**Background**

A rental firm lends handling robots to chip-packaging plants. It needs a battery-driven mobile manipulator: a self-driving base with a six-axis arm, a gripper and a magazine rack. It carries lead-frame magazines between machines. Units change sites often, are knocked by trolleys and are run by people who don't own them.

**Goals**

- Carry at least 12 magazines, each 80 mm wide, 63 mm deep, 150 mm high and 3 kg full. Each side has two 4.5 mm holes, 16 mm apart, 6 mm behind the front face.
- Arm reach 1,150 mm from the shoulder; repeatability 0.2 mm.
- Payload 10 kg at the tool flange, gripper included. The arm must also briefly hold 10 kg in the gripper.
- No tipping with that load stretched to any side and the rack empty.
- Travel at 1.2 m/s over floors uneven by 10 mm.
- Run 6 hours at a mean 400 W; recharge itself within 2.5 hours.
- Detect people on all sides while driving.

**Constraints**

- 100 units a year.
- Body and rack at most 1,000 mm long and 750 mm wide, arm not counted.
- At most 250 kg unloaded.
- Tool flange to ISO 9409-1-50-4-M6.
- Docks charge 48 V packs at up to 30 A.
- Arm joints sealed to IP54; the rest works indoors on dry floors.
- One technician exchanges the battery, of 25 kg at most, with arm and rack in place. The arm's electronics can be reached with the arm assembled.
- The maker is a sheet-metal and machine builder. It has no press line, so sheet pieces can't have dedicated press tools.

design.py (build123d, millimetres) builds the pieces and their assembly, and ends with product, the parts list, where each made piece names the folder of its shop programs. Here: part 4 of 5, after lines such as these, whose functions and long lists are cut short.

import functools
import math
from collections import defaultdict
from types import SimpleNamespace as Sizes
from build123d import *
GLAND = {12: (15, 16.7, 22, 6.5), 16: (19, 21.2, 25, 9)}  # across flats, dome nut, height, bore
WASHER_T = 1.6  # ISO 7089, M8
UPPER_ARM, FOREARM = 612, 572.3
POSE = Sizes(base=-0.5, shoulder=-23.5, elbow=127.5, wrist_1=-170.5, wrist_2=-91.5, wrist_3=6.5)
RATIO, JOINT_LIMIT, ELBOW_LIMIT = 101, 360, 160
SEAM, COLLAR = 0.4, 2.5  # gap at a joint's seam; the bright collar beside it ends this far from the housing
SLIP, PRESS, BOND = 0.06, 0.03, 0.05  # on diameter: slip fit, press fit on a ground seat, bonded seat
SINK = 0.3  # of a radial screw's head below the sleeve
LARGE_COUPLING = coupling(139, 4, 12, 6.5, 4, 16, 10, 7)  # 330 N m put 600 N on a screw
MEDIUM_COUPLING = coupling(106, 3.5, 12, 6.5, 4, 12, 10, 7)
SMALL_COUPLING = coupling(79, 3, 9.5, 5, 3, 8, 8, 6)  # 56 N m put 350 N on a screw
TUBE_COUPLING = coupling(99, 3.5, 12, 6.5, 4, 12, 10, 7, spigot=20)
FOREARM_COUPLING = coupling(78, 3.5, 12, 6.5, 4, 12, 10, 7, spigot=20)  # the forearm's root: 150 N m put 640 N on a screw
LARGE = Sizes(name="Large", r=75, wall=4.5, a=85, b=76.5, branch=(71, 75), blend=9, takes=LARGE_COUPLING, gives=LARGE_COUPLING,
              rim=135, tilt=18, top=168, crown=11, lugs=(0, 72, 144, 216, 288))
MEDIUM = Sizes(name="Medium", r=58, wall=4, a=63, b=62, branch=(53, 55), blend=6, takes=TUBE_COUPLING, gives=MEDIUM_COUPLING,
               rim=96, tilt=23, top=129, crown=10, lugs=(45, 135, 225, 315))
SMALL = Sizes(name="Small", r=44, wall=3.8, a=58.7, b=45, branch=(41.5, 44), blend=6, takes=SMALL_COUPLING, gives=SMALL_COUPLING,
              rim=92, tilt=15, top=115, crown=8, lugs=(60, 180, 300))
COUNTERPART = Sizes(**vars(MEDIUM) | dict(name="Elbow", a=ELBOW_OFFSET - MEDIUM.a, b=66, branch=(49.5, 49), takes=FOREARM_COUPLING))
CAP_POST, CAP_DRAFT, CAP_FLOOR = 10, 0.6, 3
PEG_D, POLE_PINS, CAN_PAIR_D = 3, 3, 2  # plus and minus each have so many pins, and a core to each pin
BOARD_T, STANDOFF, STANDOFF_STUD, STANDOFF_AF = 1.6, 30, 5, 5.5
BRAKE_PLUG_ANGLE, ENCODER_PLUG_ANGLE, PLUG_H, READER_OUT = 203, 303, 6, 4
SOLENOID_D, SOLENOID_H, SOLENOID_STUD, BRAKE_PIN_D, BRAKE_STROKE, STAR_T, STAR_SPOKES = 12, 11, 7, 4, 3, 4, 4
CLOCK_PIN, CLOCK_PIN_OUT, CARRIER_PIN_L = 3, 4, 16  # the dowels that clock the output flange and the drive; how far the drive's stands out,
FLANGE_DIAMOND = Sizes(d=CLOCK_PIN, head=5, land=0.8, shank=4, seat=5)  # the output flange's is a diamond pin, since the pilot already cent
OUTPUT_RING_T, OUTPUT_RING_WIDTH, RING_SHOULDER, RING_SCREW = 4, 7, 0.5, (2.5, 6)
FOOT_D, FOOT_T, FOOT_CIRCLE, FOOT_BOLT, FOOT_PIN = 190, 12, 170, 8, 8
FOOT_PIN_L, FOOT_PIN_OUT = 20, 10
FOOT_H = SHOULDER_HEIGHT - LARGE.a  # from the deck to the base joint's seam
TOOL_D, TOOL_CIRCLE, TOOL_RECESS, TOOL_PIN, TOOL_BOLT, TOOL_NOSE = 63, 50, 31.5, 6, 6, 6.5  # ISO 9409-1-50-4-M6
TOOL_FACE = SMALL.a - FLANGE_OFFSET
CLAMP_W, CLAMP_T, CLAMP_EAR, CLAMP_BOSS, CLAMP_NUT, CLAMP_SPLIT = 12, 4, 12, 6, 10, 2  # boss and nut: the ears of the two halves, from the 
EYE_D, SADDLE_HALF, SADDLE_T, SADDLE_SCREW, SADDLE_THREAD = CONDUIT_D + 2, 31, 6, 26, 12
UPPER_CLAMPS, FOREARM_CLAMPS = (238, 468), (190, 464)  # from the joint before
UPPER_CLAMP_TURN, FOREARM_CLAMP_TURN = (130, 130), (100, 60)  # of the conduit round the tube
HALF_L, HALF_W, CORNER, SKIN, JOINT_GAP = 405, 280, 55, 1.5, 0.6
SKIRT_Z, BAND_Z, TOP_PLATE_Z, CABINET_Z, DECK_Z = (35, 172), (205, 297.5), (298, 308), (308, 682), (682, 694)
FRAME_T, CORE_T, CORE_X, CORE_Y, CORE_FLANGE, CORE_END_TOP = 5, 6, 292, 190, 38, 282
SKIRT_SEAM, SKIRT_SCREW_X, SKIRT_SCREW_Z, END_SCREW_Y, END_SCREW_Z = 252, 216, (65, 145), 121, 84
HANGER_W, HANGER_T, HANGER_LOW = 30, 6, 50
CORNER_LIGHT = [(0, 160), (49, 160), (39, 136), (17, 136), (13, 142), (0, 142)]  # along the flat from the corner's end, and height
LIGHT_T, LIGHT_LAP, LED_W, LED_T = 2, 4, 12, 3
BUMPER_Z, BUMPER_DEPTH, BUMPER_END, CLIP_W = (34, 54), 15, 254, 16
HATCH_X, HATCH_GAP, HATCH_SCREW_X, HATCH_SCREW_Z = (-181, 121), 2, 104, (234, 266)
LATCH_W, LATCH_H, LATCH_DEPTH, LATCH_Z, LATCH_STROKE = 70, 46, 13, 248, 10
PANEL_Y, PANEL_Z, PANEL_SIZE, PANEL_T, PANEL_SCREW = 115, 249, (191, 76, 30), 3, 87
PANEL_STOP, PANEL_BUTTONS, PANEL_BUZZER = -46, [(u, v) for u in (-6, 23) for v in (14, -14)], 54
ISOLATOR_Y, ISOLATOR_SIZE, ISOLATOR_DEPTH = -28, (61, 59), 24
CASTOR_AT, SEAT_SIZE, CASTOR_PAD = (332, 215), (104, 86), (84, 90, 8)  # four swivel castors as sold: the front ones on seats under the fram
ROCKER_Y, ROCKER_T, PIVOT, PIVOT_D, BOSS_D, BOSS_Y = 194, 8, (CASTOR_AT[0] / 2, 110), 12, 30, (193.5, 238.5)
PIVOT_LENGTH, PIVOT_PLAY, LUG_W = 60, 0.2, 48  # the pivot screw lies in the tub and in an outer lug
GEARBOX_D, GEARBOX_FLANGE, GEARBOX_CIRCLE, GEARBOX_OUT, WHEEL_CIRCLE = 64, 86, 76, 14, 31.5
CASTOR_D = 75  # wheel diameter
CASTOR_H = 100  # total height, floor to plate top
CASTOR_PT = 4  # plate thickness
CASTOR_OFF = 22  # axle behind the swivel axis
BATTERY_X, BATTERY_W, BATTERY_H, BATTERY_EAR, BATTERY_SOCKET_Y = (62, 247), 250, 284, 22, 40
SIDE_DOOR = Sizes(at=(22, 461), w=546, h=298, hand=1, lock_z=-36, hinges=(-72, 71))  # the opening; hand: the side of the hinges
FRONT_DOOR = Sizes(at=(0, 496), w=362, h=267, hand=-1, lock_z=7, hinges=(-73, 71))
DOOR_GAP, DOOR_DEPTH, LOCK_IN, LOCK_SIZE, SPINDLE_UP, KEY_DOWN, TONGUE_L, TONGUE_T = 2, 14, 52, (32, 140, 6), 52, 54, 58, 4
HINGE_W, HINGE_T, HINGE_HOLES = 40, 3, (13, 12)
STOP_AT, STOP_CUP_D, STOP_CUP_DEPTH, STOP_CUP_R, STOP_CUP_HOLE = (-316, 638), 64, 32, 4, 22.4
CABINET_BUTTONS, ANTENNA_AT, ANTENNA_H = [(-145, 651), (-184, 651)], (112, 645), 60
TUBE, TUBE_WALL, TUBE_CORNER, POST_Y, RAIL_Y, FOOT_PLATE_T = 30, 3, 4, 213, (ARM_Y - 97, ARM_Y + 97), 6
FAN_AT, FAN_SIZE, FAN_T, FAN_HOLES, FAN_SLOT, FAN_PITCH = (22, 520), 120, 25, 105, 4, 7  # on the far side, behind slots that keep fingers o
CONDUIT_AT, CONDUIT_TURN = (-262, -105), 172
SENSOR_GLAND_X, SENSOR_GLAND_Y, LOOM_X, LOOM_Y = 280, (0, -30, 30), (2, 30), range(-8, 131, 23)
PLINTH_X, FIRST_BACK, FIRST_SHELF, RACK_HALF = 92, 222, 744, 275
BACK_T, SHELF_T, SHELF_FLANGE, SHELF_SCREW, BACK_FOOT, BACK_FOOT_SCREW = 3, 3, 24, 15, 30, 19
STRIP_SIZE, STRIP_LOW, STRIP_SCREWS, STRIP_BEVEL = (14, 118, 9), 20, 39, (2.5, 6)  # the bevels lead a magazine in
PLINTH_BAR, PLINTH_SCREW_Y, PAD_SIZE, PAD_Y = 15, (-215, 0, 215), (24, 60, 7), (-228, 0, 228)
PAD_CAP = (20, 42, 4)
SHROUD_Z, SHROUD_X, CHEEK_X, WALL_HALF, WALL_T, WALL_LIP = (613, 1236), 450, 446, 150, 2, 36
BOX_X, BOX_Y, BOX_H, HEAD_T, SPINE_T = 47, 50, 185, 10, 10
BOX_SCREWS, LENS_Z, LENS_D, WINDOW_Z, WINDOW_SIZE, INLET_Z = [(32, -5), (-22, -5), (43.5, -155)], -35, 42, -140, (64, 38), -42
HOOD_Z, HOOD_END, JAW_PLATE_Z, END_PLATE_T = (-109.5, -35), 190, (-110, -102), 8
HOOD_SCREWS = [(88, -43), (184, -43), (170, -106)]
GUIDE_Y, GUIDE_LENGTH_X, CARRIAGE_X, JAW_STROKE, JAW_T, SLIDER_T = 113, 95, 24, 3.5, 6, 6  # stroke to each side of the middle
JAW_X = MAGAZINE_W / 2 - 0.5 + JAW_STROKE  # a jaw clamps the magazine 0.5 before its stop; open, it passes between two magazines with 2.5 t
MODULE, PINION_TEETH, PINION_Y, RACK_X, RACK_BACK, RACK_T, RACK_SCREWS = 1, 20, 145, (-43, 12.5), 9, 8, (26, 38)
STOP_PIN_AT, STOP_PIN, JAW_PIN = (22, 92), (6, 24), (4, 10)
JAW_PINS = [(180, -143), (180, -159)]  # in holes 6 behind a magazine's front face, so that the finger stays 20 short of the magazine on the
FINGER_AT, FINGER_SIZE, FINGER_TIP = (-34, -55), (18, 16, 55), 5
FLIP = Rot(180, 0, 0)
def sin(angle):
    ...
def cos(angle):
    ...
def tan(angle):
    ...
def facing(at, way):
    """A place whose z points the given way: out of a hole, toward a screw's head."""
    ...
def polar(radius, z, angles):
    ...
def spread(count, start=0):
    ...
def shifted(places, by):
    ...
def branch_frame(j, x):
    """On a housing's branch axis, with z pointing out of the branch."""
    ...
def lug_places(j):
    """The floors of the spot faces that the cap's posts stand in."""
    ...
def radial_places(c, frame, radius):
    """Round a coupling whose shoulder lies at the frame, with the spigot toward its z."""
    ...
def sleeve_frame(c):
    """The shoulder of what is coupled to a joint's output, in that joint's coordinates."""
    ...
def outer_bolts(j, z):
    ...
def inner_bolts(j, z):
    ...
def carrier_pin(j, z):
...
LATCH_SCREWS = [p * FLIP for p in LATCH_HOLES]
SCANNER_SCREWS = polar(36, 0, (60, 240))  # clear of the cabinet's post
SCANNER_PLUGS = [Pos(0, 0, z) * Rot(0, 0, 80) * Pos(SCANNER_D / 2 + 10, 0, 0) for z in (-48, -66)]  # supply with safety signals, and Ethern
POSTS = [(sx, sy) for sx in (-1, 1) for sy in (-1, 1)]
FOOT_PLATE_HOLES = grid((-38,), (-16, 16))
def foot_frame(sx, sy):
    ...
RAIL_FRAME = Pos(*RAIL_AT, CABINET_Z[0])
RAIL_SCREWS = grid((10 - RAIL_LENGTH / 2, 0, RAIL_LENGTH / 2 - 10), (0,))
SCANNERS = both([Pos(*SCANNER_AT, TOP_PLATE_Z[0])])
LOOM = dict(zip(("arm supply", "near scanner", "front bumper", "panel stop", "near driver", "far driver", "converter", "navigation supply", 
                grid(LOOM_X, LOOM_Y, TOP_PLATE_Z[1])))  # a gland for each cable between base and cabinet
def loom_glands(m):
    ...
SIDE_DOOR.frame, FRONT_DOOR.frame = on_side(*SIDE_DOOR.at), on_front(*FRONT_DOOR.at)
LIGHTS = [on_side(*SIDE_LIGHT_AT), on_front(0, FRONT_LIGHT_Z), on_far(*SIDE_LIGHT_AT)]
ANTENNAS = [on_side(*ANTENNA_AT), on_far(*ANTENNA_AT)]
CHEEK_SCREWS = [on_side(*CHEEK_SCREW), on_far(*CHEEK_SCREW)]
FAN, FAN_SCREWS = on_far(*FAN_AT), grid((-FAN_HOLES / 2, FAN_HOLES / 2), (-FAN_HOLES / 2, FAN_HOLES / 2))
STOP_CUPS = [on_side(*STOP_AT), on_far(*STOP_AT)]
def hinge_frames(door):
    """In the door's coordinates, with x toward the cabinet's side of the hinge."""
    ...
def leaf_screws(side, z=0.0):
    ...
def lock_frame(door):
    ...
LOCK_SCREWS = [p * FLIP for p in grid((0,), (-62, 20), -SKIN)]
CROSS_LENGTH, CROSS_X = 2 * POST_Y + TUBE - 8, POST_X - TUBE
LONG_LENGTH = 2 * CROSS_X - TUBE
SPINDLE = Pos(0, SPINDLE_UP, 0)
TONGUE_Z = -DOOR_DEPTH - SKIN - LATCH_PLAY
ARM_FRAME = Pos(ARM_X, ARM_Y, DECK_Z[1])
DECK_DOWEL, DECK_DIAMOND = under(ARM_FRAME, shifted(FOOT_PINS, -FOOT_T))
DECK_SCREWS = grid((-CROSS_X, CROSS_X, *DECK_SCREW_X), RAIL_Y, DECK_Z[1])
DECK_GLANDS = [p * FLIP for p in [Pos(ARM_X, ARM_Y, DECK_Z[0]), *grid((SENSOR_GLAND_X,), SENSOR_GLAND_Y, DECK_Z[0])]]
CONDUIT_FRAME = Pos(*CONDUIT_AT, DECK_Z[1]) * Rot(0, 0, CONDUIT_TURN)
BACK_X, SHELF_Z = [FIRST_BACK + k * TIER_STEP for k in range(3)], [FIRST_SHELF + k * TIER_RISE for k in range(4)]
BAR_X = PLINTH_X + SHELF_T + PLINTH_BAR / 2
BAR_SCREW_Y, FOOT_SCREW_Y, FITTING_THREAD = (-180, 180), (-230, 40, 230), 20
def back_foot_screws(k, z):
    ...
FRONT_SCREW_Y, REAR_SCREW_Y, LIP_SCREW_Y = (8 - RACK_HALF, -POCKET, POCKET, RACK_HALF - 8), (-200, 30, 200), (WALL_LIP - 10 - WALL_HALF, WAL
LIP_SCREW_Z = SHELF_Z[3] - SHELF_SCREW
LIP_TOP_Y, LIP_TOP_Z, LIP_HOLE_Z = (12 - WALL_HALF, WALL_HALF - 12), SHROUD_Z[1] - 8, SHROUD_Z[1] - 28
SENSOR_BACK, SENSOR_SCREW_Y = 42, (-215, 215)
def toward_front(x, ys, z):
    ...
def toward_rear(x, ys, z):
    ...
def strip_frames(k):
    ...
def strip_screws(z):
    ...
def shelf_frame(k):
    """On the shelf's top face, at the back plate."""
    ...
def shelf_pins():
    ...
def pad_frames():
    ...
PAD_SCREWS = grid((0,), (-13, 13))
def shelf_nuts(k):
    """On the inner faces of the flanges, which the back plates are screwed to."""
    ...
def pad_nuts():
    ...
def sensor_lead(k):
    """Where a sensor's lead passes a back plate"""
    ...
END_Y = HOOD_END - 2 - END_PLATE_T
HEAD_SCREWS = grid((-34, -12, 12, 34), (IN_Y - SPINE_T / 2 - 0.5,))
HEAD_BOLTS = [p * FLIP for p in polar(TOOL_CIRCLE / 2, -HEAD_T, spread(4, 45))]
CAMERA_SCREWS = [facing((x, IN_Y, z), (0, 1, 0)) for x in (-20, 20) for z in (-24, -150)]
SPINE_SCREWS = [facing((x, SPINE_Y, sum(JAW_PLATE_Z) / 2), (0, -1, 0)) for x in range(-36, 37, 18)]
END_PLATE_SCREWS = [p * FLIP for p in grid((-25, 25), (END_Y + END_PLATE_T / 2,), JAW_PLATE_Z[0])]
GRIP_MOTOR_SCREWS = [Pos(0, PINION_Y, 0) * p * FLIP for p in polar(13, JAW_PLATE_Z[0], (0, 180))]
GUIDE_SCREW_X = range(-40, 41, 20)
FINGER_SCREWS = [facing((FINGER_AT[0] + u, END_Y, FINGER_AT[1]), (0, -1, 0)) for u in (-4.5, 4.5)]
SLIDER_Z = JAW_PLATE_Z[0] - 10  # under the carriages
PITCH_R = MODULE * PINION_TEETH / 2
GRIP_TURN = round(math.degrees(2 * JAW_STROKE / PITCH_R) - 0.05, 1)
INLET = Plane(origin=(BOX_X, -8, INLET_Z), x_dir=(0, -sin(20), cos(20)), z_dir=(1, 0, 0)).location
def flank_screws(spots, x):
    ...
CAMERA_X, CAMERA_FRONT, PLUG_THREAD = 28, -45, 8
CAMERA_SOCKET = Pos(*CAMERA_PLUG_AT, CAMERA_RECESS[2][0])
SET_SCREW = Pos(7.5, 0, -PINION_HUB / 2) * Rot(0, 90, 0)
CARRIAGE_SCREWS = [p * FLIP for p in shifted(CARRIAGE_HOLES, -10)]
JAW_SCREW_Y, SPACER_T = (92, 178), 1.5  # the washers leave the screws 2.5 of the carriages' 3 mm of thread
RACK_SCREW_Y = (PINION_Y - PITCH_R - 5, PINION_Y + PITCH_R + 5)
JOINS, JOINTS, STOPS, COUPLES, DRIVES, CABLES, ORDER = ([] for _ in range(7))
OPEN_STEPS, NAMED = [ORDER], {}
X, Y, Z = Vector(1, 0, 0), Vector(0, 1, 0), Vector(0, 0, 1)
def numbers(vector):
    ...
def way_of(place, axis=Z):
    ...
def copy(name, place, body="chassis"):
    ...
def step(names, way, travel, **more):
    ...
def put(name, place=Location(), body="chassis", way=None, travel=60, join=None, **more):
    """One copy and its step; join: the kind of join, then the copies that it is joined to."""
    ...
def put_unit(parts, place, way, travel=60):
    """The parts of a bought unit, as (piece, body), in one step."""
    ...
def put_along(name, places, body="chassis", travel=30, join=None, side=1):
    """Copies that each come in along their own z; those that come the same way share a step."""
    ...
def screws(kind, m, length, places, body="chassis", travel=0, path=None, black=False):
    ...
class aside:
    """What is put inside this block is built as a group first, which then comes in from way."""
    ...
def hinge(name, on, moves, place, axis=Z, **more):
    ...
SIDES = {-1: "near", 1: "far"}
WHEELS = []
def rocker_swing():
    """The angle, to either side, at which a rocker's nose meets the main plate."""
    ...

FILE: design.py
def fit_castor(name, place, body, length):
    """Trailing; its screws go in past the wheel's axle bolt."""
    fork, wheel = f"{name} castor fork", f"{name} castor wheel"
    _, _, roller = put_unit([("Castor plate", body), ("Castor fork", fork), ("Castor wheel", wheel)], place * TURN, -Z, 80)
    for side in SIDES:
        screws("Button", 8, length, under(place, [p for p in castor_screws(-CASTOR_PT) if p.position.Y * side > 0]), body, path=[[0, 0, -26], [0, side * 20, 0], [0, 0, -100]])
    hinge(f"{name} castor swivel", body, fork, place)
    hinge(wheel, fork, wheel, place * Pos(CASTOR_OFF, 0, CASTOR_D / 2 - CASTOR_H), Y)
    WHEELS.append([wheel, roller])


def motor_frame(side):
    """The drive is turned so that its sockets look up."""
    return axle_frame(side) * Rot(0, 0, 90 * side)


def fit_wheel_drive(side):
    which, out, axle, castor = SIDES[side], Y * side, axle_frame(side), Pos(CASTOR_AT[0], side * CASTOR_AT[1], CASTOR_H)
    arm, wheel, swing = f"{which} rocker", f"{which} wheel", rocker_swing()
    hinge(f"{which} suspension", "chassis", arm, Pos(PIVOT[0], side * sum(BOSS_Y) / 2, PIVOT[1]), Y, range=[-swing, swing], holds_by="load")
    with aside(f"{which} drive", -Z, 170):
        lever = put("Rocker", Pos(0, side * (ROCKER_Y + ROCKER_T / 2), 0), arm)
        put("Castor pad", castor, arm, -Z, join=("weld", lever))
        boss = put("Pivot boss", pivot_place(side, BOSS_Y[0]), arm, out, join=("weld", lever))
        put_along("Pivot bush", [pivot_place(side, BOSS_Y[1]), pivot_place(side, BOSS_Y[0]) * FLIP], arm, join=("press", boss))
        gearbox, _, output = put_unit([("Wheel gearbox", arm), ("Wheel motor", arm), ("Wheel gearbox output", wheel)], motor_frame(side), -out)
        screws("Cap", 5, 12, under(axle, gearbox_screws(-5)), arm, 190)
        _, tyre = put_unit([("Wheel hub", wheel), ("Tyre", wheel)], motor_frame(side), out)
        screws("Cap", 5, 16, under(motor_frame(side), wheel_screws(GEARBOX_OUT + 8)), wheel)
        fit_castor(f"rear {which}", castor, arm, 12)
    put("Pivot screw", pivot_place(side, CORE_Y), way=out, travel=90)
    put("Lock nut M10", pivot_place(side, CORE_Y - FRAME_T) * FLIP, path=[numbers(-out * 60), [0, 0, 220]])
    STOPS.extend({"joint": f"{which} suspension", "at": at, "between": [lever, "Main plate-1"]} for at in (-swing, swing))
    hinge(wheel, arm, wheel, Pos(axle.position), Y)
    DRIVES.append({"joint": wheel, "by": [gearbox, output], "rated": 24, "peak": 60, "speed": 1150, "brake": True})  # 1.27 N m through 20 to 1; 1.5 m/s at 3830 rpm
    WHEELS.append([wheel, tyre])


def fit_units(units):
    for name, kind in units.items():
        for u in kind:
            put(name, u.place, way=Z, travel=280)
            screws("Cap", 4, 8, under(u.place, ear_places(u)))


def fit_panel_part(name, place, d, wall, head=None):
    """Through a panel from outside, with its nut behind."""
    put_unit([(name, "chassis"), *[(head, "chassis")] * bool(head)], place, way_of(place), 50)
    put(f"Panel nut {d}", place * Pos(0, 0, -wall) * FLIP, way=-way_of(place), travel=36)


def fit_grommet(name, place, wall):
    put(name, place, way=way_of(place), travel=10, join=("snap", wall))


def build_chassis():
    main = put("Main plate")
    for name in ("Front tub", "Rear tub"):
        put(name, way=-Z, join=("weld", main))
    for side in SIDES:
        put("Pivot lug", Plane(origin=(PIVOT[0], side * (CORE_Y + PIVOT_LENGTH), PIVOT[1]), x_dir=(-side, 0, 0), z_dir=(0, side, 0)).location, way=-Z, join=("weld", main))
    castors = grid((-CASTOR_AT[0],), (-CASTOR_AT[1], CASTOR_AT[1]), CASTOR_H)
    put_along("Castor seat", castors, join=("weld", main), side=-1)
    walls = [put("Core wall", place, way=Z, join=("weld", main)) for place in both([Location()])]
    for place in both([Location()]):
        put("Core end", place, way=way_of(place, -X), join=("weld", main, *walls))
    hangers = both([on_side(side * SKIRT_SCREW_X, 0) for side in (-1, 1)] + [on_front(side * END_SCREW_Y, 0) for side in (-1, 1)])
    for place in hangers:
        put("Skirt hanger", place, way=-Z, join=("weld", main))
    strap = hangers[3] * Pos(0, 0, -SKIN - HANGER_T) * Rot(0, 180, 0)
    put("Earth strap", strap, way=-Z, travel=80)
    screws("Button", 4, 8, [strap * Pos(0, SKIRT_SCREW_Z[0], STRAP_T)])
    for (side, which), place in zip(SIDES.items(), castors):
        fit_castor(f"front {which}", place, "chassis", 20)
        step([copy("Lock nut M8", place * p * FLIP) for p in castor_screws(FRAME_T)], None, 0, path=[[0, 0, 18], [0, side * 140, 0]])
        fit_wheel_drive(side)
    fit_units(BASE_UNITS)


def fit_band(name, brackets):
    """A band panel with its stitch-welded brackets; the caller's group stays open for what it carries."""
    panel = put(name)
    for place in brackets:
        put("Band bracket", place, way=-way_of(place), join=("weld", panel))
    return panel


def build_top_plate():
    near_side, near_front, far_side, rear, hatch, far_free, near_free = BRACKETS
    with aside("top plate", Z, 140):
        put("Top plate")
        for m in GLAND:
            put_along(f"Gland M{m}", loom_glands(m))
        with aside("front band", -Z, 60):
            panel = fit_band("Front band", (near_front, far_side, far_free))
            recess = ISOLATOR * Pos(0, 0, -SKIN - ISOLATOR_DEPTH) * FLIP
            put("Isolator recess", recess, way=X, join=("weld", panel))
            put_along("Clinch nut M4", [PANEL * p * Pos(0, 0, -SKIN) * FLIP for p in PANEL_SCREWS], join=("press", panel))
        with aside("rear band", -Z, 60):
            fit_band("Rear band", (rear, hatch, near_free))
        with aside("band filler", -Z, 60):
            fit_band("Band filler", (near_side,))
        screws("Countersunk", 4, 14, [p for b in BRACKETS for p in under(b, bracket_screws(TOP_PLATE_Z[1]))])
        fit_panel_part("Isolator", ISOLATOR * Pos(0, 0, -ISOLATOR_DEPTH), 22, SKIN, "Isolator key")
        with aside("control panel", -X, 50):
            face = PANEL * Pos(0, 0, PANEL_T)
            put("Control panel", PANEL)
            put("Stop plate", face * Pos(PANEL_STOP, 0, 0), way=-X)
            fit_panel_part("Stop button", face * Pos(PANEL_STOP, 0, 0.8), 22, PANEL_T + 0.8, "Stop head")
            fit_panel_part("Buzzer", face * Pos(PANEL_BUZZER, 0, 0), 22, PANEL_T)
            for at in PANEL_BUTTONS:
                fit_panel_part("Push button", face * Pos(*at, 0), 16, PANEL_T)
        screws("Button", 4, 8, under(face, PANEL_SCREWS))
        for place in SCANNERS:
            put("Scanner", place, way=-Z, travel=110)
            screws("Countersunk", 5, 20, under(place, shifted(SCANNER_SCREWS, TOP_PLATE_Z[1] - TOP_PLATE_Z[0])))
    screws("Countersunk", 6, 16, shifted(both(CORE_SCREWS), TOP_PLATE_Z[1] - TOP_PLATE_Z[0]))
    for place in both([Location()]):
        put("Scanner cover", place, way=way_of(place, (-X - Y).normalized()))
    screws("Button", 4, 6, both(COVER_SCREWS))
    with aside("hatch", None, 0):
        hatch = put("Hatch")
        floor = LATCH * Pos(SKIN / 2, 0, -LATCH_DEPTH)
        put("Hatch recess", floor * Pos(0, 0, -SKIN) * FLIP, way=Y, join=("weld", hatch))
        latch = step([copy("Latch case", floor), copy("Latch bolt", floor, "hatch bolt")], None, 0, path=[[0, -40, 0]])
        screws("Button", 3, 6, under(floor, shifted(LATCH_SCREWS, SKIN)))
    JOINTS.append({"name": "hatch bolt", "type": "slide", "on": "chassis", "moves": "hatch bolt", "at": numbers(floor.position), "axis": numbers(X), "range": [0, LATCH_STROKE], "holds_by": latch})
    STOPS.extend({"joint": "hatch bolt", "at": at, "between": latch} for at in (0, LATCH_STROKE))
    OPEN_STEPS[-1][-1]["turn"] = {"at": [HATCH_X[0], -HALF_W, LATCH_Z], "axis": [0, 0, 1], "angle": -12}
    OPEN_STEPS[-1][-1]["path"] = [[16 * cos(12), -16 * sin(12), 0], [0, -60, 0]]
    screws("Button", 4, 6, HATCH_SCREWS)


def build_skirts():
    for place in both([Location()]):
        put("Side skirt", place, way=way_of(place, -Y))
    screws("Button", 4, 8, both(SIDE_SCREWS))
    for name, place, corners in (("Front skirt", Location(), CORNER_FRAMES[:2]), ("Rear skirt", TURN, CORNER_FRAMES[2:])):
        with aside(name.lower(), way_of(place, -X), 180):
            skirt = put(name, place)
            for corner in corners:
                inward = way_of(corner, (X + Y).normalized())
                diffuser = put("Corner diffuser", corner, way=inward, join=("glue", skirt))
                put("Corner lamp", corner, way=inward, join=("glue", diffuser))  # face on, with clear tape
            fit_grommet("Bumper grommet", place * BUMPER_LEAD, skirt)
            if place is TURN:
                fit_grommet("Charge grommet", place * CHARGE_LEAD, skirt)
            put("Bumper", place, way=way_of(place, -X), travel=180, join=("glue", skirt))
            for clip in (on_side(-BUMPER_END - CLIP_W / 2, 0), on_far(-BUMPER_END - CLIP_W / 2, 0)):
                put("Bumper clip", place * clip, way=way_of(place, X), travel=30, join=("glue", skirt))
    screws("Button", 4, 8, END_SCREWS)
    put("Charge contact", TURN * CHARGE_LEAD, way=X)
    screws("Button", 4, 10, under(TURN, shifted(END_SCREWS, 3)))


def hang_door(name, door, striker):
    body, handle, frame, out = name.lower(), f"{name.lower()} handle", door.frame, way_of(door.frame)
    lock = frame * lock_frame(door)
    with aside(body, out, 60):
        leaf = put(name, frame, body)
        put_along("Clinch nut M3", [frame * h * p * FLIP for h in hinge_frames(door) for p in leaf_screws(-1, -SKIN)], body, join=("press", leaf))
        case, _, _, lever = put_unit([("Lock case", body), ("Lock cylinder", body), ("Lock keys", body), ("Lock handle", handle)], lock, out)
        screws("Button", 4, 6, under(lock, LOCK_SCREWS), body)
    put("Lock tongue", lock * SPINDLE * Rot(0, 0, 90 - 90 * door.hand), handle, -out, 10)
    screws("Button", 4, 10, [lock * SPINDLE * Pos(0, 0, TONGUE_Z - TONGUE_T) * FLIP], handle)
    for last in OPEN_STEPS[-1][-2:]:
        del last["from"], last["travel"]
        last["path"] = [numbers(-out * 90), [0, 0, 260]]
    for place in under(frame, hinge_frames(door)):
        leaves = put_unit([("Hinge fixed leaf", "chassis"), ("Hinge door leaf", body)], place, out, 20)
        screws("Countersunk", 3, 6, under(place, leaf_screws(1, HINGE_T)))
        screws("Countersunk", 3, 6, under(place, leaf_screws(-1, HINGE_T)), body)
    turn = 90 * door.hand
    hinge(handle, body, handle, lock * SPINDLE, range=sorted([0, turn]), holds_by=[case, lever])
    hinge(body, "chassis", body, place * Pos(0, 0, HINGE_T), Y, range=[0, 180], after={handle: turn})
    STOPS.extend([{"joint": body, "at": 0, "between": [leaf, striker]}, {"joint": body, "at": 180, "between": leaves}])


def rail_frames():
    """Along each rail from its start, top face up."""
    z = CABINET_Z[1] - TUBE / 2
    cross = [Plane(origin=(sx * CROSS_X, -CROSS_LENGTH / 2, z), x_dir=(-1, 0, 0), z_dir=(0, 1, 0)).location for sx in (-1, 1)]
    return cross, [Plane(origin=(-LONG_LENGTH / 2, y, z), x_dir=(0, 1, 0), z_dir=(1, 0, 0)).location for y in RAIL_Y]


def build_cabinet():
    put("Battery", way=Z, travel=280)
    screws("Cap", 5, 12, shifted(BATTERY_SCREWS, BATTERY_EAR_T))
    fit_units(CABINET_UNITS)
    rail = put("Mounting rail", RAIL_FRAME, way=Z)
    screws("Button", 4, 8, under(RAIL_FRAME, shifted(RAIL_SCREWS, 1)))
    for name, u in RAIL_UNITS.items():
        put(name, u.place, way=Z, join=("snap", rail))
    with aside("cabinet", Z, 200):
        shell = put("Cabinet shell")
        doors = (SIDE_DOOR, FRONT_DOOR)
        put_along("Clinch nut M3", [d.frame * h * p * FLIP for d in doors for h in hinge_frames(d) for p in leaf_screws(1, -SKIN)], join=("press", shell))
        put_along("Clinch nut M4", [p * Pos(0, 0, -SKIN) * FLIP for p in CHEEK_SCREWS], join=("press", shell))
        strikers = [put("Door striker", d.frame * Pos(-d.hand * d.w / 2, d.lock_z + SPINDLE_UP, 0) * Rot(0, 0, 90 - 90 * d.hand), way=-way_of(d.frame), join=("weld", shell)) for d in doors]
        cups = shifted(STOP_CUPS, -STOP_CUP_DEPTH)
        put_along("Stop cup", cups, travel=60, join=("weld", shell), side=-1)
        posts = []
        for post in POSTS:
            with aside(f"post {len(posts) + 1}", X * -post[0], 80):
                foot = put("Post foot", foot_frame(*post))
                posts.append(put("Cabinet post", foot_frame(*post) * Pos(0, 0, FOOT_PLATE_T), way=Z, join=("weld", foot)))
            JOINS.append([posts[-1], shell, "weld"])
        cross, along = rail_frames()
        rails = [put("Cross rail", place, way=Z, join=("weld", *posts[2 * k:2 * k + 2])) for k, place in enumerate(cross)]
        rails += [put("Long rail", place, way=Z, join=("weld", *rails)) for place in along]
        for k, bush in enumerate(put_along("Rail bush", shifted(DECK_SCREWS, DECK_Z[0] - DECK_Z[1]), travel=40)):
            JOINS.append([bush, rails[k // 2 if k < 4 else 2 + k % 2], "weld"])
        for place in LIGHTS:
            diffuser = put("Strip diffuser", place, way=-way_of(place), travel=20, join=("glue", shell))
            put("Strip lamp", place, way=-way_of(place), travel=20, join=("glue", diffuser))
        for cup in cups:
            fit_panel_part("Stop button", cup * Pos(0, 0, SKIN), 22, SKIN, "Stop head")
        for at in CABINET_BUTTONS:
            fit_panel_part("Push button", on_front(*at), 16, SKIN)
            OPEN_STEPS[-1][-1]["travel"] = 24
        for place in ANTENNAS:
            fit_panel_part("Antenna", place, 16, SKIN)
        put("Fan", FAN * Pos(0, 0, -SKIN), way=-Y)
        screws("Button", 4, 35, under(FAN, FAN_SCREWS))
        put_along("Lock nut M4", [FAN * p * Pos(0, 0, -SKIN - FAN_T) * FLIP for p in FAN_SCREWS])
    for sx, sy in POSTS:
        seats, path = under(foot_frame(sx, sy), shifted(FOOT_PLATE_HOLES, FOOT_PLATE_T)), [[0, 0, 170], [-sx * 100, 0, 0], [0, 0, 230]]  # round the rail above
        step([copy("Foot washer", seat) for seat in seats], None, 0, path=path)
        screws("Cap", 8, 16, shifted(seats, WASHER_T), path=path)
    hang_door("Side door", SIDE_DOOR, strikers[0])
    hang_door("Front door", FRONT_DOOR, strikers[1])
    with aside("deck", Z, 60):
        NAMED["deck"] = put("Deck plate")
        put_along("Gland M12", DECK_GLANDS)
    screws("Countersunk", 8, 25, DECK_SCREWS)
    put("Conduit elbow", CONDUIT_FRAME, way=Z)

def fit_shelf(k):
    frame = shelf_frame(k)
    with aside(f"shelf {k + 1}", Z, 70):
        top = put("Shelf" if k else "Plinth", frame)
        put_along("Clinch nut M4", under(frame, shelf_nuts(k)), travel=10, join=("press", top))
        put_along("Clinch nut M3", under(frame, pad_nuts()) if k == 0 else (), travel=10, join=("press", top))
        put_along("Rack pin", under(frame, shelf_pins()))
        screws("Button", 3, 8, [frame * p * FLIP for p in shifted(shelf_pins(), -SHELF_T)])
        put("Pocket sensor", frame * Pos(-SENSOR_BACK, 0, -SHELF_T), way=-Z)
        screws("Countersunk", 3, 10, under(frame, grid((-SENSOR_BACK,), SENSOR_SCREW_Y)))
        for pad in under(frame, pad_frames()) if k == 0 else ():
            put("Rest pad", pad, way=Z)
            put("Rest cap", pad * Pos(0, 0, PAD_SIZE[2]), way=Z)
            screws("Countersunk", 3, 16, under(pad, shifted(PAD_SCREWS, PAD_SIZE[2] + PAD_CAP[2])))
    if k:
        screws("Countersunk", 4, 8, toward_front(BACK_X[k - 1], FRONT_SCREW_Y, SHELF_Z[k] - SHELF_SCREW), black=True)
    else:
        screws("Button", 3, 10, toward_front(PLINTH_X, PLINTH_SCREW_Y, DECK_Z[1] + PLINTH_BAR / 2))


def build_rack():
    put("Plinth bar", Pos(BAR_X, 0, DECK_Z[1]), way=Z)
    screws("Cap", 5, 25, grid((BAR_X,), BAR_SCREW_Y, DECK_Z[1] + PLINTH_BAR))
    for k, name in enumerate(("Lower back plate", "Middle back plate", "Upper back plate")):
        fit_shelf(k)
        with aside(name.lower(), X, 60):
            back = put(name)
            if k < 2:
                fit_grommet("Sensor grommet", sensor_lead(k), back)
            put_along("Guide strip", strip_frames(k))
            screws("Countersunk", 3, 12, [p for frame in strip_frames(k) for p in under(frame, strip_screws(STRIP_SIZE[2]))])
        screws("Button", 4, 8, toward_rear(BACK_X[k] + BACK_T, REAR_SCREW_Y, SHELF_Z[k] - SHELF_SCREW))
        if k < 2:
            screws("Button", 5, 12, back_foot_screws(k, DECK_Z[1] + BACK_T))
    with aside("shroud", X, 400):
        wall, lips = put("Rear wall"), BACK_X[2] + BACK_T
        put_along("Clinch nut M4", toward_rear(lips + WALL_T, LIP_SCREW_Y, LIP_SCREW_Z) + toward_rear(lips + WALL_T, LIP_TOP_Y, LIP_TOP_Z), travel=10, join=("press", wall))
        screws("Button", 4, 6, toward_front(lips, LIP_TOP_Y, LIP_TOP_Z))
        for side, which in SIDES.items():
            lower = put(f"{which.title()} lower cheek", way=Y * side, join=("weld", wall))
            ledge = put(f"{which.title()} cheek step", way=Y * side, join=("weld", lower))
            put(f"{which.title()} cheek", way=Y * side, join=("weld", wall, ledge))
    screws("Button", 4, 8, shifted(CHEEK_SCREWS, SKIN))
    screws("Countersunk", 4, 8, toward_front(BACK_X[2], LIP_SCREW_Y, LIP_SCREW_Z), black=True)


def output_of(j, frame):
    """Where the neighbouring joint's output flange sits on the branch of a housing."""
    return frame * branch_frame(j, j.b + COLLAR + j.takes.width)


def wrist_after(frame, angle):
    return frame * Pos(0, 0, -SMALL.b - COLLAR - SMALL_COUPLING.width) * Rot(0, 0, angle) * Rot(0, -90, 0) * Pos(0, 0, -SMALL.a)


FOOT_SEAM = ARM_FRAME * Pos(0, 0, FOOT_H)
BASE = FOOT_SEAM * Rot(0, 0, 90 + POSE.base)
SHOULDER = output_of(LARGE, BASE) * Rot(0, 0, 180 + POSE.shoulder)
ELBOW = SHOULDER * Pos(UPPER_ARM, 0, LARGE.a - MEDIUM.a) * TURN
ELBOW_OUT = ELBOW * FLIP * Rot(0, 0, 180 - POSE.elbow)
WRIST_1 = ELBOW_OUT * Pos(FOREARM, 0, COUNTERPART.a - SMALL.a) * TURN
WRIST_2 = wrist_after(WRIST_1, POSE.wrist_1)
WRIST_3 = wrist_after(WRIST_2, POSE.wrist_2)
TOOL = WRIST_3 * Rot(0, 0, 180 + POSE.wrist_3)
GRIPPER = TOOL * Pos(0, 0, TOOL_FACE)
UPPER_AXIS, FOREARM_AXIS = SHOULDER * branch_frame(LARGE, 0), ELBOW_OUT * branch_frame(COUNTERPART, 0)
CLAMPS = [UPPER_AXIS * Pos(0, 0, at) * Rot(0, 0, turn) for at, turn in zip(UPPER_CLAMPS, UPPER_CLAMP_TURN)] + [FOREARM_AXIS * Pos(0, 0, at) * Rot(0, 0, turn) for at, turn in zip(FOREARM_CLAMPS, FOREARM_CLAMP_TURN)]


def fit_cap(j, frame, body):
    n, up = "Medium" if j is COUNTERPART else j.name, way_of(frame)
    put(f"{n} cap gasket", frame * gasket_frame(j), body, up, 60)
    put(f"{n} cap", frame, body, up, 70)
    put_along("Sealing screw", under(frame, shifted(lug_places(j), CAP_FLOOR)), body, 22)


def build_joint(name, j, frame, output, body, other, parent, way):
    """body carries the housing and other the output flange; parent is the one of the two nearer the foot."""
    n, up, rotor_body = j.name, way_of(frame), f"{name} rotor"
    ball = [(f"Bearing {j.ball_name} outer", body), (f"Bearing {j.ball_name} inner", rotor_body)]
    with aside(f"{name} joint", way, 60):
        put(f"{n} housing", frame, body)
        with aside(f"{name} drive", -up, j.board_z + 10):
            carrier = put(f"{n} motor carrier", frame, body)
            put("Carrier dowel", frame * carrier_pin(j, j.seat + CLOCK_PIN_OUT - CARRIER_PIN_L), body, -up, 30, ("press", carrier))
            front = put_unit(ball, frame * Pos(0, 0, j.front_bearing), up, 70)
            field = put(f"{n} stator", frame, body, up, join=("glue", carrier))
            with aside(f"{name} shaft", up, 100):
                shaft = put(f"{n} motor shaft", frame, rotor_body)
                put(f"{j.board.name} tail bush", frame * Pos(0, 0, shaft_end(j) - j.tail_bush[2]), rotor_body, up, 20, ("press", shaft))
                magnets = put(f"{n} rotor", frame, rotor_body, up, 70, ("glue", shaft))
            rear = put_unit(ball, frame * Pos(0, 0, j.rear_bearing), up, 40)
            JOINS.extend([ring[1], shaft, "press"] for ring in (front, rear))
            shield = put(f"{n} end shield", frame, body, up, 40, ("glue", rear[0]))
            put("Lead bush" if j is SMALL else "Large lead bush", frame * lead_place(j), body, up, 10, ("glue", shield))
            JOINS.append([front[0], carrier, "glue"])
            screws("Cap", 3, 12 if j is SMALL else 14, under(frame, shield_screws(j, j.shield_top)), body)
            put(f"{j.board.name} motor encoder ring", frame * Pos(0, 0, j.ring_z), rotor_body, up, 30, ("glue", shaft))
            put("Motor encoder reader", frame * reader_place(j), body, up, 30)
            screws("Cap", 3, 12, under(frame, reader_screws(j, READER_H)), body)
            brake = put_unit([("Brake solenoid", body), ("Brake pin", f"{name} brake")], frame * solenoid_place(j), up, 30)
            clutch = put(f"{n} slip ring", frame * Pos(0, 0, j.star_z), rotor_body, up, 20, ("press", shaft))
            put(f"{j.board.name} brake star", frame * Pos(0, 0, j.star_z), rotor_body, up, 20, ("press", clutch))
            put(f"{j.board.name} circlip", frame * Pos(0, 0, j.clip_z), rotor_body, up, 20, ("snap", shaft))
            put_along("Board standoff", under(frame, standoff_places(j, j.shield_top)), body)
            step([copy(f"{n} bearing outer", frame, body), flex := copy(f"{n} flexspline", frame, body), copy(f"{n} bearing inner", output, other),
                            spline := copy(f"{n} circular spline", output, other), wave := copy(f"{n} wave generator", frame, rotor_body)], -up, 50)
            JOINS.append([wave, shaft, "press"])
        screws("Cap", j.bolt, j.outer_bolt, under(frame, outer_bolts(j, j.spline_top)), body)
        with aside(f"{name} output", -up, j.tube_top + 10):
            flange = put(f"{n} output flange", output, other)
            put("Flange dowel", output * flange_pin(j, j.plate + CLOCK_PIN_OUT - FLANGE_DIAMOND.head) * Rot(0, 0, 180 / j.bolts), other, up, 20, ("press", flange))  # its lands lie along the bolt circle
            put(f"{j.board.name} shaft seal", output * Pos(0, 0, j.pocket), other, up, 20, ("press", flange))
            put(f"{n} joint seal", output, other, in_place="opened")
            put(f"{n} cable tube", output, other, -up, j.tube_top + 10, ("glue", flange))
        screws("Cap", j.bolt, j.inner_bolt, under(output, inner_bolts(j, -COLLAR)), other)
        ring = frame * Pos(0, 0, j.tube_top - OUTPUT_RING_T)  # its screw faces the low side of the rim
        put(f"{j.board.name} output encoder ring", ring, other, up, 50)
        put_along("Ring set screw", [ring * ring_screw(j, RING_SCREW[1] - BOND / 2)], other, 15)
        with aside(f"{name} board", up, 60):
            board = put(f"{j.board.name} drive board", frame * Pos(0, 0, j.board_z), body)
            put("Output encoder reader", frame * Pos(-j.board.hole / 2 - READER_OUT, 0, j.board_z), body, -up, 20, ("solder", board))
        screws("Cap", 3, 8, under(frame, standoff_places(j, j.board_z + BOARD_T)), body)
        fit_cap(j, frame, body)
    sense = 1 if parent == other else -1
    hinge(name, parent, body if parent == other else other, frame, range=joint_range(name))
    hinge(rotor_body, body, rotor_body, frame)
    JOINTS.append({"name": f"{name} brake", "type": "slide", "on": body, "moves": f"{name} brake", "at": numbers((frame * solenoid_place(j)).position), "axis": numbers(up), "range": [0, BRAKE_STROKE], "holds_by": brake})
    COUPLES.append({"follows": rotor_body, "drive": name, "ratio": -sense * RATIO, "between": [wave, flex if parent == other else spline], "unit": True})
    DRIVES.append({"joint": name, "by": [field, magnets], "rated": j.rated, "peak": j.peak, "speed": j.speed, "brake": True})
    return flange


def joint_range(name):
    """The elbow's drive turns 360 degrees each way too, but its range ends where the wrist would meet the shoulder."""
    limit, posed = ELBOW_LIMIT if name == "elbow" else JOINT_LIMIT, vars(POSE)[name.replace(" ", "_")]
    return [-limit - posed, limit - posed]


def couple(c, shoulder, sleeve, body, band_name):
    """The radial screws of a coupling and the band over them; shoulder's z points along the spigot."""
    screws("Countersunk", c.screw, c.length, radial_places(c, shoulder, c.outer - SINK), body)
    put(band_name, shoulder * Pos(0, 0, 0.1), body, in_place="opened", join=("press", sleeve))  # stretched on


def fit_clamps(name, places, c, tube, body):
    """Two halves round the tube, and a saddle over the conduit."""
    for place in places:
        out, eye = way_of(place, Y), conduit_eye(c.outer)
        front, back = put(name, place, body, out, 70), put(f"{name} back", place * TURN, body, -out, 70)
        screws("Cap", 4, 16, under(place, clamp_screws(c.outer, CLAMP_BOSS)), body)
        JOINS.extend([half, tube, "clamp"] for half in (front, back))
        put("Conduit saddle", place * Pos(0, eye, 0), body, out, 40)
        screws("Cap", 4, 16, under(place, saddle_screws(eye + SADDLE_T)), body)


def build_arm():
    put_along("Foot dowel", [DECK_DOWEL * Pos(0, 0, FOOT_PIN_OUT - FOOT_PIN_L)], join=("press", NAMED["deck"]))
    put_along("Foot diamond pin", [DECK_DIAMOND * Rot(0, 0, 90)], join=("press", NAMED["deck"]))  # its lands lie square to the line between the two
    put("Foot", ARM_FRAME, way=Z)
    put_along("Foot washer", under(ARM_FRAME, FOOT_BOLTS))
    screws("Cap", FOOT_BOLT, 25, under(ARM_FRAME, shifted(FOOT_BOLTS, WASHER_T)))
    flange = build_joint("base", LARGE, BASE, FOOT_SEAM, "turret", "chassis", "chassis", Z)
    couple(LARGE_COUPLING, FOOT_SEAM * sleeve_frame(LARGE_COUPLING), flange, "chassis", "Large band")
    output = output_of(LARGE, BASE)
    flange = build_joint("shoulder", LARGE, SHOULDER, output, "upper arm", "turret", "turret", way_of(output))
    couple(LARGE_COUPLING, output * sleeve_frame(LARGE_COUPLING), flange, "turret", "Large band")
    with aside("upper tube", way_of(UPPER_AXIS), 40):
        root = put("Tube flange", UPPER_AXIS * Pos(0, 0, LARGE.b), "upper arm")
        tube = put("Upper tube", UPPER_AXIS * Pos(0, 0, UPPER_TUBE_START), "upper arm", way_of(UPPER_AXIS), join=("weld", root))
    couple(LARGE_COUPLING, UPPER_AXIS * Pos(0, 0, LARGE.b), root, "upper arm", "Large band")
    fit_clamps("Upper clamp", CLAMPS[:2], TUBE_COUPLING, tube, "upper arm")
    flange = build_joint("elbow", MEDIUM, ELBOW, ELBOW_OUT * FLIP, "upper arm", "forearm", "upper arm", way_of(UPPER_AXIS))
    couple(TUBE_COUPLING, ELBOW * branch_frame(MEDIUM, MEDIUM.b), tube, "upper arm", "Tube band")
    with aside("elbow counterpart", way_of(ELBOW_OUT), 40):
        put("Elbow counterpart", ELBOW_OUT, "forearm")
        fit_cap(COUNTERPART, ELBOW_OUT, "forearm")
    couple(MEDIUM_COUPLING, ELBOW_OUT * counterpart_frame(), flange, "forearm", "Medium band")
    start = FOREARM_AXIS * Pos(0, 0, COUNTERPART.b)
    fore = put("Forearm tube", start, "forearm", way_of(start), 40)
    couple(FOREARM_COUPLING, start, fore, "forearm", "Forearm band")
    fit_clamps("Forearm clamp", CLAMPS[2:], SMALL_COUPLING, fore, "forearm")
    flange = build_joint("wrist 1", SMALL, WRIST_1, output_of(SMALL, WRIST_2), "forearm", "first wrist", "forearm", way_of(start))
    couple(SMALL_COUPLING, WRIST_1 * branch_frame(SMALL, SMALL.b), fore, "forearm", "Small band")
    next_flange = build_joint("wrist 2", SMALL, WRIST_2, output_of(SMALL, WRIST_3), "first wrist", "second wrist", "first wrist", -way_of(WRIST_1))
    couple(SMALL_COUPLING, WRIST_2 * branch_frame(SMALL, SMALL.b), flange, "first wrist", "Small band")
    flange = build_joint("wrist 3", SMALL, WRIST_3, TOOL, "second wrist", "tool", "second wrist", -way_of(WRIST_2))
    couple(SMALL_COUPLING, WRIST_3 * branch_frame(SMALL, SMALL.b), next_flange, "second wrist", "Small band")
    put("Tool flange", TOOL, "tool", -way_of(TOOL), 30)
    couple(SMALL_COUPLING, TOOL * sleeve_frame(SMALL_COUPLING), flange, "tool", "Small band")
    put_along("Tool socket", [TOOL * TOOL_SOCKET], "tool")


def build_gripper():
    g, down = GRIPPER, -way_of(GRIPPER)
    ahead, guide, axis = way_of(g, Y), g * Pos(0, GUIDE_Y, JAW_PLATE_Z[0]), g * Pos(0, PINION_Y, 0)
    spindle, shut = axis * Rot(0, 0, GRIP_TURN / 2), {side: g * Pos(-side * JAW_STROKE, 0, 0) for side in SIDES}
    with aside("gripper", down, 40):
        put("Gripper spine", g, "tool")
        head = put("Gripper head", g, "tool", -down)
        screws("Countersunk", 4, 20, under(g, HEAD_SCREWS), "tool")
        put("Tool dowel", g * Pos(TOOL_CIRCLE / 2, 0, -HEAD_T), "tool", -down, 30, ("press", head))
        with aside("jaw unit", ahead, 40):
            deck = put("Jaw plate", g, "tool")
            put_along("Stop pin", under(g, grid((-STOP_PIN_AT[0], STOP_PIN_AT[0]), STOP_PIN_AT[1:], SLIDER_Z - SLIDER_T)), "tool", join=("press", deck), side=-1)
            motor, shaft = step([copy("Grip motor", axis * Pos(0, 0, JAW_PLATE_Z[1]), "tool"), copy("Grip motor shaft", spindle * Pos(0, 0, JAW_PLATE_Z[1]), "pinion")], -down, 60)
            screws("Countersunk", 3, 12, under(g, GRIP_MOTOR_SCREWS), "tool")
            with aside("end plate", -down, 40):
                put("Jaw end plate", g, "tool")
                put("Hold down finger", g * Pos(FINGER_AT[0], END_Y + END_PLATE_T, FINGER_AT[1]), "tool", ahead)
                screws("Cap", 3, 16, under(g, FINGER_SCREWS), "tool")
            screws("Countersunk", 3, 16, under(g, END_PLATE_SCREWS), "tool")
            pinion = put("Pinion", spindle * Pos(0, 0, SLIDER_Z), "pinion", down, 30)
            put_along("Set screw", [spindle * Pos(0, 0, SLIDER_Z) * SET_SCREW], "pinion", 10)
            put("Jaw rail", guide, "tool", down, 30)
            screws("Cap", 3, 10, [guide * p * FLIP for p in grid(GUIDE_SCREW_X, (0,), -3)], "tool")
            for side in SIDES:
                put("Jaw carriage", shut[side] * Pos(side * CARRIAGE_X, GUIDE_Y, JAW_PLATE_Z[0]), f"{SIDES[side]} jaw", way_of(g, X * side), 50)
            for side, which in SIDES.items():
                body = f"{which} jaw"
                rack = put("Rack", shut[side] * Pos(0, PINION_Y, 0) * Rot(0, 0, 90 + 90 * side) * Pos(0, -PITCH_R, SLIDER_Z), body, down, 30)
                NAMED[body] = rack
            for side, which in SIDES.items():
                body, floor = f"{which} jaw", SLIDER_Z - SLIDER_T
                slider = put("Jaw slider", shut[side] * Pos(0, 0, SLIDER_Z - SLIDER_T / 2) * Rot(0, 90 - 90 * side, 0), body, down, 30)
                seats = under(shut[side] * Pos(side * CARRIAGE_X, GUIDE_Y, JAW_PLATE_Z[0] - SLIDER_T), CARRIAGE_SCREWS)
                put_along("Carriage washer", seats, body)
                screws("Cap", 3, 10, shifted(seats, SPACER_T), body)
                screws("Cap", 3, 12, [shut[side] * p * FLIP for p in grid([side * x for x in RACK_SCREWS], (RACK_SCREW_Y[side > 0],), floor)], body)
                JOINTS.append({"name": body, "type": "slide", "on": "tool", "moves": body, "at": numbers(guide.position), "axis": numbers(way_of(g, X * side)), "range": [0, 2 * JAW_STROKE]})
                STOPS.extend({"joint": body, "at": at, "between": [slider, f"Stop pin-{1 + (side > 0)}"]} for at in (0, 2 * JAW_STROKE))
                COUPLES.append({"follows": body, "drive": "grip", "ratio": -math.radians(PITCH_R), "between": [NAMED[body], pinion]})
        screws("Countersunk", 4, 20, under(g, SPINE_SCREWS), "tool")
        with aside("hood", -down, 80):
            put("Jaw hood", g, "tool")
            put("Hood spacer", g * facing((0, *HOOD_SCREWS[0]), X), "tool", down, 80)
            screws("Button", 3, 6, under(g, flank_screws(HOOD_SCREWS[:1], BOX_X)), "tool")
        screws("Button", 3, 6, under(g, flank_screws(HOOD_SCREWS[1:], BOX_X)), "tool")
        for side, which in SIDES.items():
            body, out, place = f"{which} jaw", way_of(g, X * side), shut[side] * Pos(JAW_X if side > 0 else -JAW_X - JAW_T, 0, 0)
            with aside(body, out, 40):
                jaw = put("Jaw", place, body)
                put_along("Jaw pin", [shut[side] * facing((side * (JAW_X + JAW_T), y, z), X * -side) for y, z in JAW_PINS], body, join=("press", jaw))
            screws("Countersunk", 3, 12, [shut[side] * facing((side * (JAW_X + JAW_T), y, SLIDER_Z - SLIDER_T / 2), X * side) for y in JAW_SCREW_Y], body)
    screws("Countersunk", TOOL_BOLT, 20, under(g, HEAD_BOLTS), "tool")
    put_unit([("Camera", "tool"), ("Camera lens", "tool"), ("Camera window", "tool")], g, -ahead, 100)
    screws("Countersunk", 4, 16, under(g, CAMERA_SCREWS), "tool")
    put("Camera plug", g * CAMERA_SOCKET, "tool", path=[numbers(-down * (PLUG_THREAD + 4)), numbers(way_of(g, X) * 50)])
    with aside("gripper cover", -ahead, 110):
        put("Gripper cover", g, "tool")
        put("Conduit elbow", g * INLET, "tool", way_of(g, X), 30)
        put("Panel nut 20", g * INLET * Pos(0, 0, -SKIN) * FLIP, "tool", way_of(g, -X), 20)
    screws("Button", 3, 6, under(g, flank_screws(BOX_SCREWS, BOX_X)), "tool")
    hinge("grip", "tool", "pinion", axis, range=[-GRIP_TURN, 0])
    DRIVES.append({"joint": "grip", "by": [motor, shaft], "rated": 1.5, "peak": 2, "speed": 360, "brake": True})


# ================================================================ cables
BEND = 3.4  # radius, in diameters
PHASE_BENDS = {"Large": (3.5, 14.5), "Small": (3.5, 13)}  # the two corners of a motor's leads, above the end shield
POWER, SIGNAL, DATA = "#c8541e rubber", "grey rubber", "#2a55b0 rubber"
UNITS = BASE_UNITS | CABINET_UNITS | {name: [u] for name, u in RAIL_UNITS.items()}
LUG, OVERHEAD = 4.5, 616  # cables that pass each other leave their sockets off centre; those that cross the battery's way out stay above the door's head
SINGLE_16, TWIN_10, TWIN_4, TWIN_2, MOTOR_CABLE = 9, 14, 9, 8, 9  # over the sheath: one core of 16 mm2, two of 10, 4 and 2.5 mm2, and four of 2.5 mm2
CONDUIT = [  # from the deck to the gripper: points on the body that carries them, or the number of a clamp
    ("chassis", -345, -88, 738), ("chassis", -425, -63, 715), ("chassis", -470, 7, 648), ("chassis", -480, 123, 606), ("chassis", -468, 197, 655), ("upper arm", -438, 243, 846), 0, 1,
    ("upper arm", -590, 243, 1283), ("upper arm", -660, 170, 1245), ("upper arm", -663, 80, 1160), ("forearm", -621, 20, 1130), ("forearm", -562, -12, 1165), ("forearm", -543, -18, 1260), ("forearm", -490, 0, 1333), 2,
    ("forearm", -314, 18, 1342), ("forearm", -254, 20, 1394), ("forearm", -190, 21, 1366), 3, ("forearm", 0, 24, 1302), ("second wrist", 110, 52, 1294), ("second wrist", 200, 100, 1278), ("tool", 210, 142, 1222)]
CABLE_TIE = [(65, 0, 1290), (25, 2, 1279), (-4, 2, 1276), (-31, 3, 1294), (-24, 18, 1321), (15, 20, 1320), (41, 11, 1298), (52, 38, 1258)]


def spot(frame, x=0.0, y=0.0, z=0.0):
    return (frame * Pos(x, y, z)).position


def on(body, *points):
    return [(body, Vector(p)) for p in points]


def cable(d, finish, corners):
    """Straight runs between corners, given as (body, point), with a round bend at each."""
    ways = [(b[1] - a[1]).normalized() for a, b in zip(corners, corners[1:])]
    through = [(*corners[0], ways[0])]
    for (body, point), before, after in zip(corners[1:], ways, ways[1:]):
        reach = BEND * d * tan(before.get_angle(after) / 2)
        through += [(body, point - before * reach, before), (body, point + after * reach, after)] if reach > 0.2 else [(body, point, after)]
    through.append((*corners[-1], ways[-1]))
    CABLES.append({"d": d, "finish": finish, "through": [[body, [round(v, 2) for v in point], numbers(way)] for body, point, way in through]})


def wire(d, finish, *points):
    cable(d, finish, on("chassis", *points))


def bus(core, corners):
    """The arm's plus and minus cores lie in turn round the CAN pair without a sheath, so that they wind loosely round each other as a joint turns."""
    ways = [(b[1] - a[1]).normalized() for a, b in zip(corners, corners[1:])]
    cores = [(core, finish, place) for finish, place in zip((POWER, "black rubber") * POLE_PINS, polar((CAN_PAIR_D + core) / 2, 0, spread(2 * POLE_PINS)))]
    for d, finish, place in (*cores, (CAN_PAIR_D, DATA, Location())):
        off = (facing((0, 0, 0), ways[0]) * place).position
        line = [(corners[0][0], corners[0][1] + off)]
        for (body, point), before, after in zip(corners[1:], ways, ways[1:]):
            mitre = (before + after).normalized()
            line.append((body, point + off - before * (off.dot(mitre) / before.dot(mitre))))
            off -= mitre * (2 * off.dot(mitre))
        cable(d, finish, [*line, (corners[-1][0], corners[-1][1] + off)])


def port(name, k, z, which=0, lug=0):
    """A unit's socket, and the corner at the height z above it."""
    u = UNITS[name][which]
    mouth = spot(u.place * port_place(u, k)) + X * lug
    return [mouth, Vector(mouth.X, mouth.Y, z)]


def into(*socket, **more):
    return port(*socket, **more)[::-1]


def loom(gland, z, name, k, high, lug=0):
    """From the height z in the base, up through a gland in the top plate, to a socket in the cabinet."""
    x, y, _ = LOOM[gland].position
    return [(x, y, z), (x, y, high), *into(name, k, high, lug=lug)]

def wire_base():
    socket_x, socket_z, isolator_x, nav, safety, fuses = BATTERY_X[0] - 5, 237, ISOLATOR_DEPTH + 36 - HALF_L, "Navigation controller", "Safety controller", "Fuse box"
    from_isolator = lambda y, z: [(isolator_x, ISOLATOR_Y + y, PANEL_Z + z), (-260, ISOLATOR_Y + y, PANEL_Z + z)]
    for k, finish in ((2, "black rubber"), (3, POWER)):  # the battery's minus and plus
        mouth, corner = port(fuses, k, socket_z)
        wire(SINGLE_16, finish, (socket_x, mouth.Y, socket_z), corner, mouth)
    wire(SINGLE_16, POWER, *from_isolator(5, -3), *into(fuses, 4, PANEL_Z - 3))
    wire(SINGLE_16, POWER, *from_isolator(-5, -3), *into("Contactor", 0, PANEL_Z - 3))
    wire(SINGLE_16, POWER, *from_isolator(0, 6), *into(fuses, 5, PANEL_Z + 6))
    wire(SINGLE_16, POWER, *port("Contactor", 2, 150, lug=LUG), *into("Contactor", 2, 150, 1, LUG))
    wire(SINGLE_16, POWER, *port("Contactor", 0, 150, 1, -LUG), *into(fuses, 0, 150, lug=-LUG))
    wire(TWIN_2, POWER, *port(fuses, 6, 222), *loom("converter", 222, "Converter", 1, 490))
    wire(TWIN_4, POWER, *port(fuses, 7, 160), (-40, 70, 160), *loom("arm supply", 160, "Arm controller", 4, 520))
    wire(TWIN_10, POWER, spot(TURN * CHARGE_LEAD), (350, 0, END_SCREW_Z), (280, -140, 132), (8, -140, 132), (8, -BATTERY_SOCKET_Y, socket_z), (socket_x, -BATTERY_SOCKET_Y, socket_z))
    for k, (side, which) in enumerate(SIDES.items()):
        wire(TWIN_2, POWER, *port(fuses, 1 + 7 * k, 200), *into("Wheel driver", 3, 200, k))
        wire(4, DATA, *port(nav, 7 * k, 168), *into("Wheel driver", 0, 168, k))
        wire(5, SIGNAL, *port("Wheel driver", 1, 276, k), *loom(f"{which} driver", 276, safety, 1 - k, 470 - 8 * k))
        mouth, corner = port("Contactor", 1, 120, k)
        wire(4, SIGNAL, mouth, corner, corner + X * 34, (corner.X + 34, corner.Y, 262), (-30, 10 + 15 * k, 262), *loom(f"{which} coil", 262, safety, 11, 508 - 8 * k, -2 * side))
        for d, finish, socket, along, z, wide in ((MOTOR_CABLE, POWER, 4, MOTOR_PLUG_Z[0], 186, 152), (4, SIGNAL, 2, MOTOR_PLUG_Z[1], 212, 166)):
            mouth = spot(motor_frame(side), -MOTOR_PLUG, 0, along)
            cable(d, finish, on(f"{which} rocker", mouth, (0, mouth.Y, z)) + on("chassis", (-70, side * wide, z), *into("Wheel driver", socket, z, k)))
    wire(4, SIGNAL, *port(nav, 2, 284), (0, -30, 284), *loom("navigation supply", 284, "Terminal group", 5, OVERHEAD + 7))
    wire(5, DATA, *port(nav, 3, 270), *loom("navigation data", 270, "Network switch", 1, OVERHEAD + 2))
    near, far = ([(spot(scanner * plug), spot(scanner * plug, 36)) for plug in SCANNER_PLUGS] for scanner in SCANNERS)
    round_battery = lambda z, x: [(268, 130, z), (268, 168, z), (x, 168, z)]
    wire(5, SIGNAL, *near[0], (-240, -100, 262), *loom("near scanner", 282, safety, 4, 494))
    wire(5, SIGNAL, *far[0], *round_battery(far[0][0].Z, 30), *loom("far scanner", far[0][0].Z, safety, 8, 462))
    wire(5, DATA, *near[1], (-260, -100, near[1][0].Z), *into(nav, 1, near[1][0].Z))
    wire(5, DATA, *far[1], *round_battery(far[1][0].Z, -90), *into(nav, 6, far[1][0].Z))
    face = PANEL * Pos(0, 0, PANEL_T)
    wire(4, SIGNAL, spot(face, PANEL_STOP, 0, -35.2), spot(face, PANEL_STOP, 0, -55), (-310, 132, PANEL_Z), (-260, 132, PANEL_Z), *loom("panel stop", 284, safety, 2, 478))
    for k, (u, v, depth) in enumerate([*[(*at, 24) for at in PANEL_BUTTONS], (PANEL_BUZZER, 0, 30)]):
        wire(2.5, SIGNAL, spot(face, u, v, -depth), spot(face, u, v, -150), *into(nav, 5, PANEL_Z + v, lug=2 * k - 4))
    lamp_z, lamp_x = 150, HALF_L - SKIN - LIGHT_T - LED_T / 2
    for side in SIDES:
        end = side * (HALF_W - CORNER - CORNER_LIGHT[1][0])
        wire(2.5, SIGNAL, (-lamp_x, end, lamp_z), (-lamp_x, side * 148, lamp_z), (-300, side * 80, lamp_z), *into(nav, 4, lamp_z, lug=-3 + side))
        wire(2.5, SIGNAL, (lamp_x, end, lamp_z), (lamp_x, side * 160, lamp_z), (-20, side * 160, lamp_z), (-60, side * 10, 162), *into(nav, 4, 162, lug=3 + side))
    lead_z = BUMPER_LEAD.position.Z
    wire(4, SIGNAL, BUMPER_LEAD.position, (-265, 0, lead_z), (-265, 0, 130), (-235, 0, 156), (-235, 0, 290), *loom("front bumper", 290, safety, 3, 486))
    wire(4, SIGNAL, spot(TURN * BUMPER_LEAD), (300, 0, lead_z), (266, 120, 135), (266, 168, 135), (30, 168, 135), *loom("rear bumper", 145, safety, 9, 470))


def wire_cabinet():
    terminals, switch, safety, arm, vision = "Terminal group", "Network switch", "Safety controller", "Arm controller", "Vision computer"
    for d, finish, start, end, z in ((6, SIGNAL, (terminals, 0), (safety, 6), 456), (5, SIGNAL, (terminals, 6), (vision, 0), OVERHEAD + 13),
                                     (4, SIGNAL, (terminals, 1), (switch, 0), 446), (5, DATA, (switch, 2), (vision, 1), OVERHEAD + 19), (5, DATA, (switch, 3), (arm, 2), 560),
                                     (5, SIGNAL, (safety, 5), (arm, 6), 540), (5, POWER, (terminals, 3), (arm, 5), 550)):
        wire(d, finish, *port(*start, z), *into(*end, z))
    corner, mouth = into(terminals, 4, 530)
    wire(TWIN_2, POWER, *port("Converter", 2, corner.Z), (30, corner.Y, corner.Z), corner, mouth)
    for k, stop in enumerate(shifted(STOP_CUPS, SKIN - STOP_CUP_DEPTH - 36)):  # the far one's cable passes over the near one's
        wire(4, SIGNAL, spot(stop), spot(stop, z=-30), *into(safety, 10, STOP_AT[1] + 8 * k, lug=4 * k))
    for k, at in enumerate(CABINET_BUTTONS):
        wire(2.5, SIGNAL, spot(on_front(*at), z=-24), spot(on_front(*at), z=-33), spot(on_front(*at), 0, -40, -33), *into(arm, 1 - k, at[1] - 40))
    for k, place in enumerate(ANTENNAS):
        wire(3, "black rubber", spot(place, z=-12), spot(place, z=-28), spot(place, 0, OVERHEAD - 3 - ANTENNA_AT[1], -28), *into(switch, 4 + k, OVERHEAD - 3, lug=LUG))
    for k, place in enumerate(LIGHTS):
        back = place * Pos(0, 0, -SKIN - LIGHT_T - LED_T)
        wire(2.5, SIGNAL, spot(back), spot(back, z=-20), (*tuple(spot(back, z=-20))[:2], OVERHEAD - 3), *into(terminals, 2, OVERHEAD - 3, lug=3 - 3 * k))
    fan = FAN * Pos(-FAN_SIZE / 2, 0, -FAN_T / 2)
    wire(2.5, SIGNAL, spot(fan), spot(fan, -20), *into(terminals, 9, FAN_AT[1] - 10))
    for k, y in enumerate(SENSOR_GLAND_Y):
        x, lead = BACK_X[k] - SENSOR_BACK, spot(sensor_lead(min(k, 1))).Z
        wire(4, SIGNAL, (x, y, SHELF_Z[k] - SHELF_T - 12), (x, y, lead), (SENSOR_GLAND_X, y, lead - 40 * (k == 1)), (SENSOR_GLAND_X, y, 600 - 5 * k), *into(terminals, 8, 600 - 5 * k, lug=4 * k - 4))
    for d, finish, socket, z, at in ((5, DATA, (vision, 2), 600, (0, -3)), (3.5, POWER, (safety, 7), OVERHEAD + 29, (-3, 2.5)), (3, SIGNAL, (terminals, 7), OVERHEAD + 25, (3, 2.5))):  # camera; gripper's supply and signals
        x, y = CONDUIT_AT[0] + at[0], CONDUIT_AT[1] + at[1]
        wire(d, finish, *port(*socket, z), (x, y, z), (x, y, DECK_Z[1]))
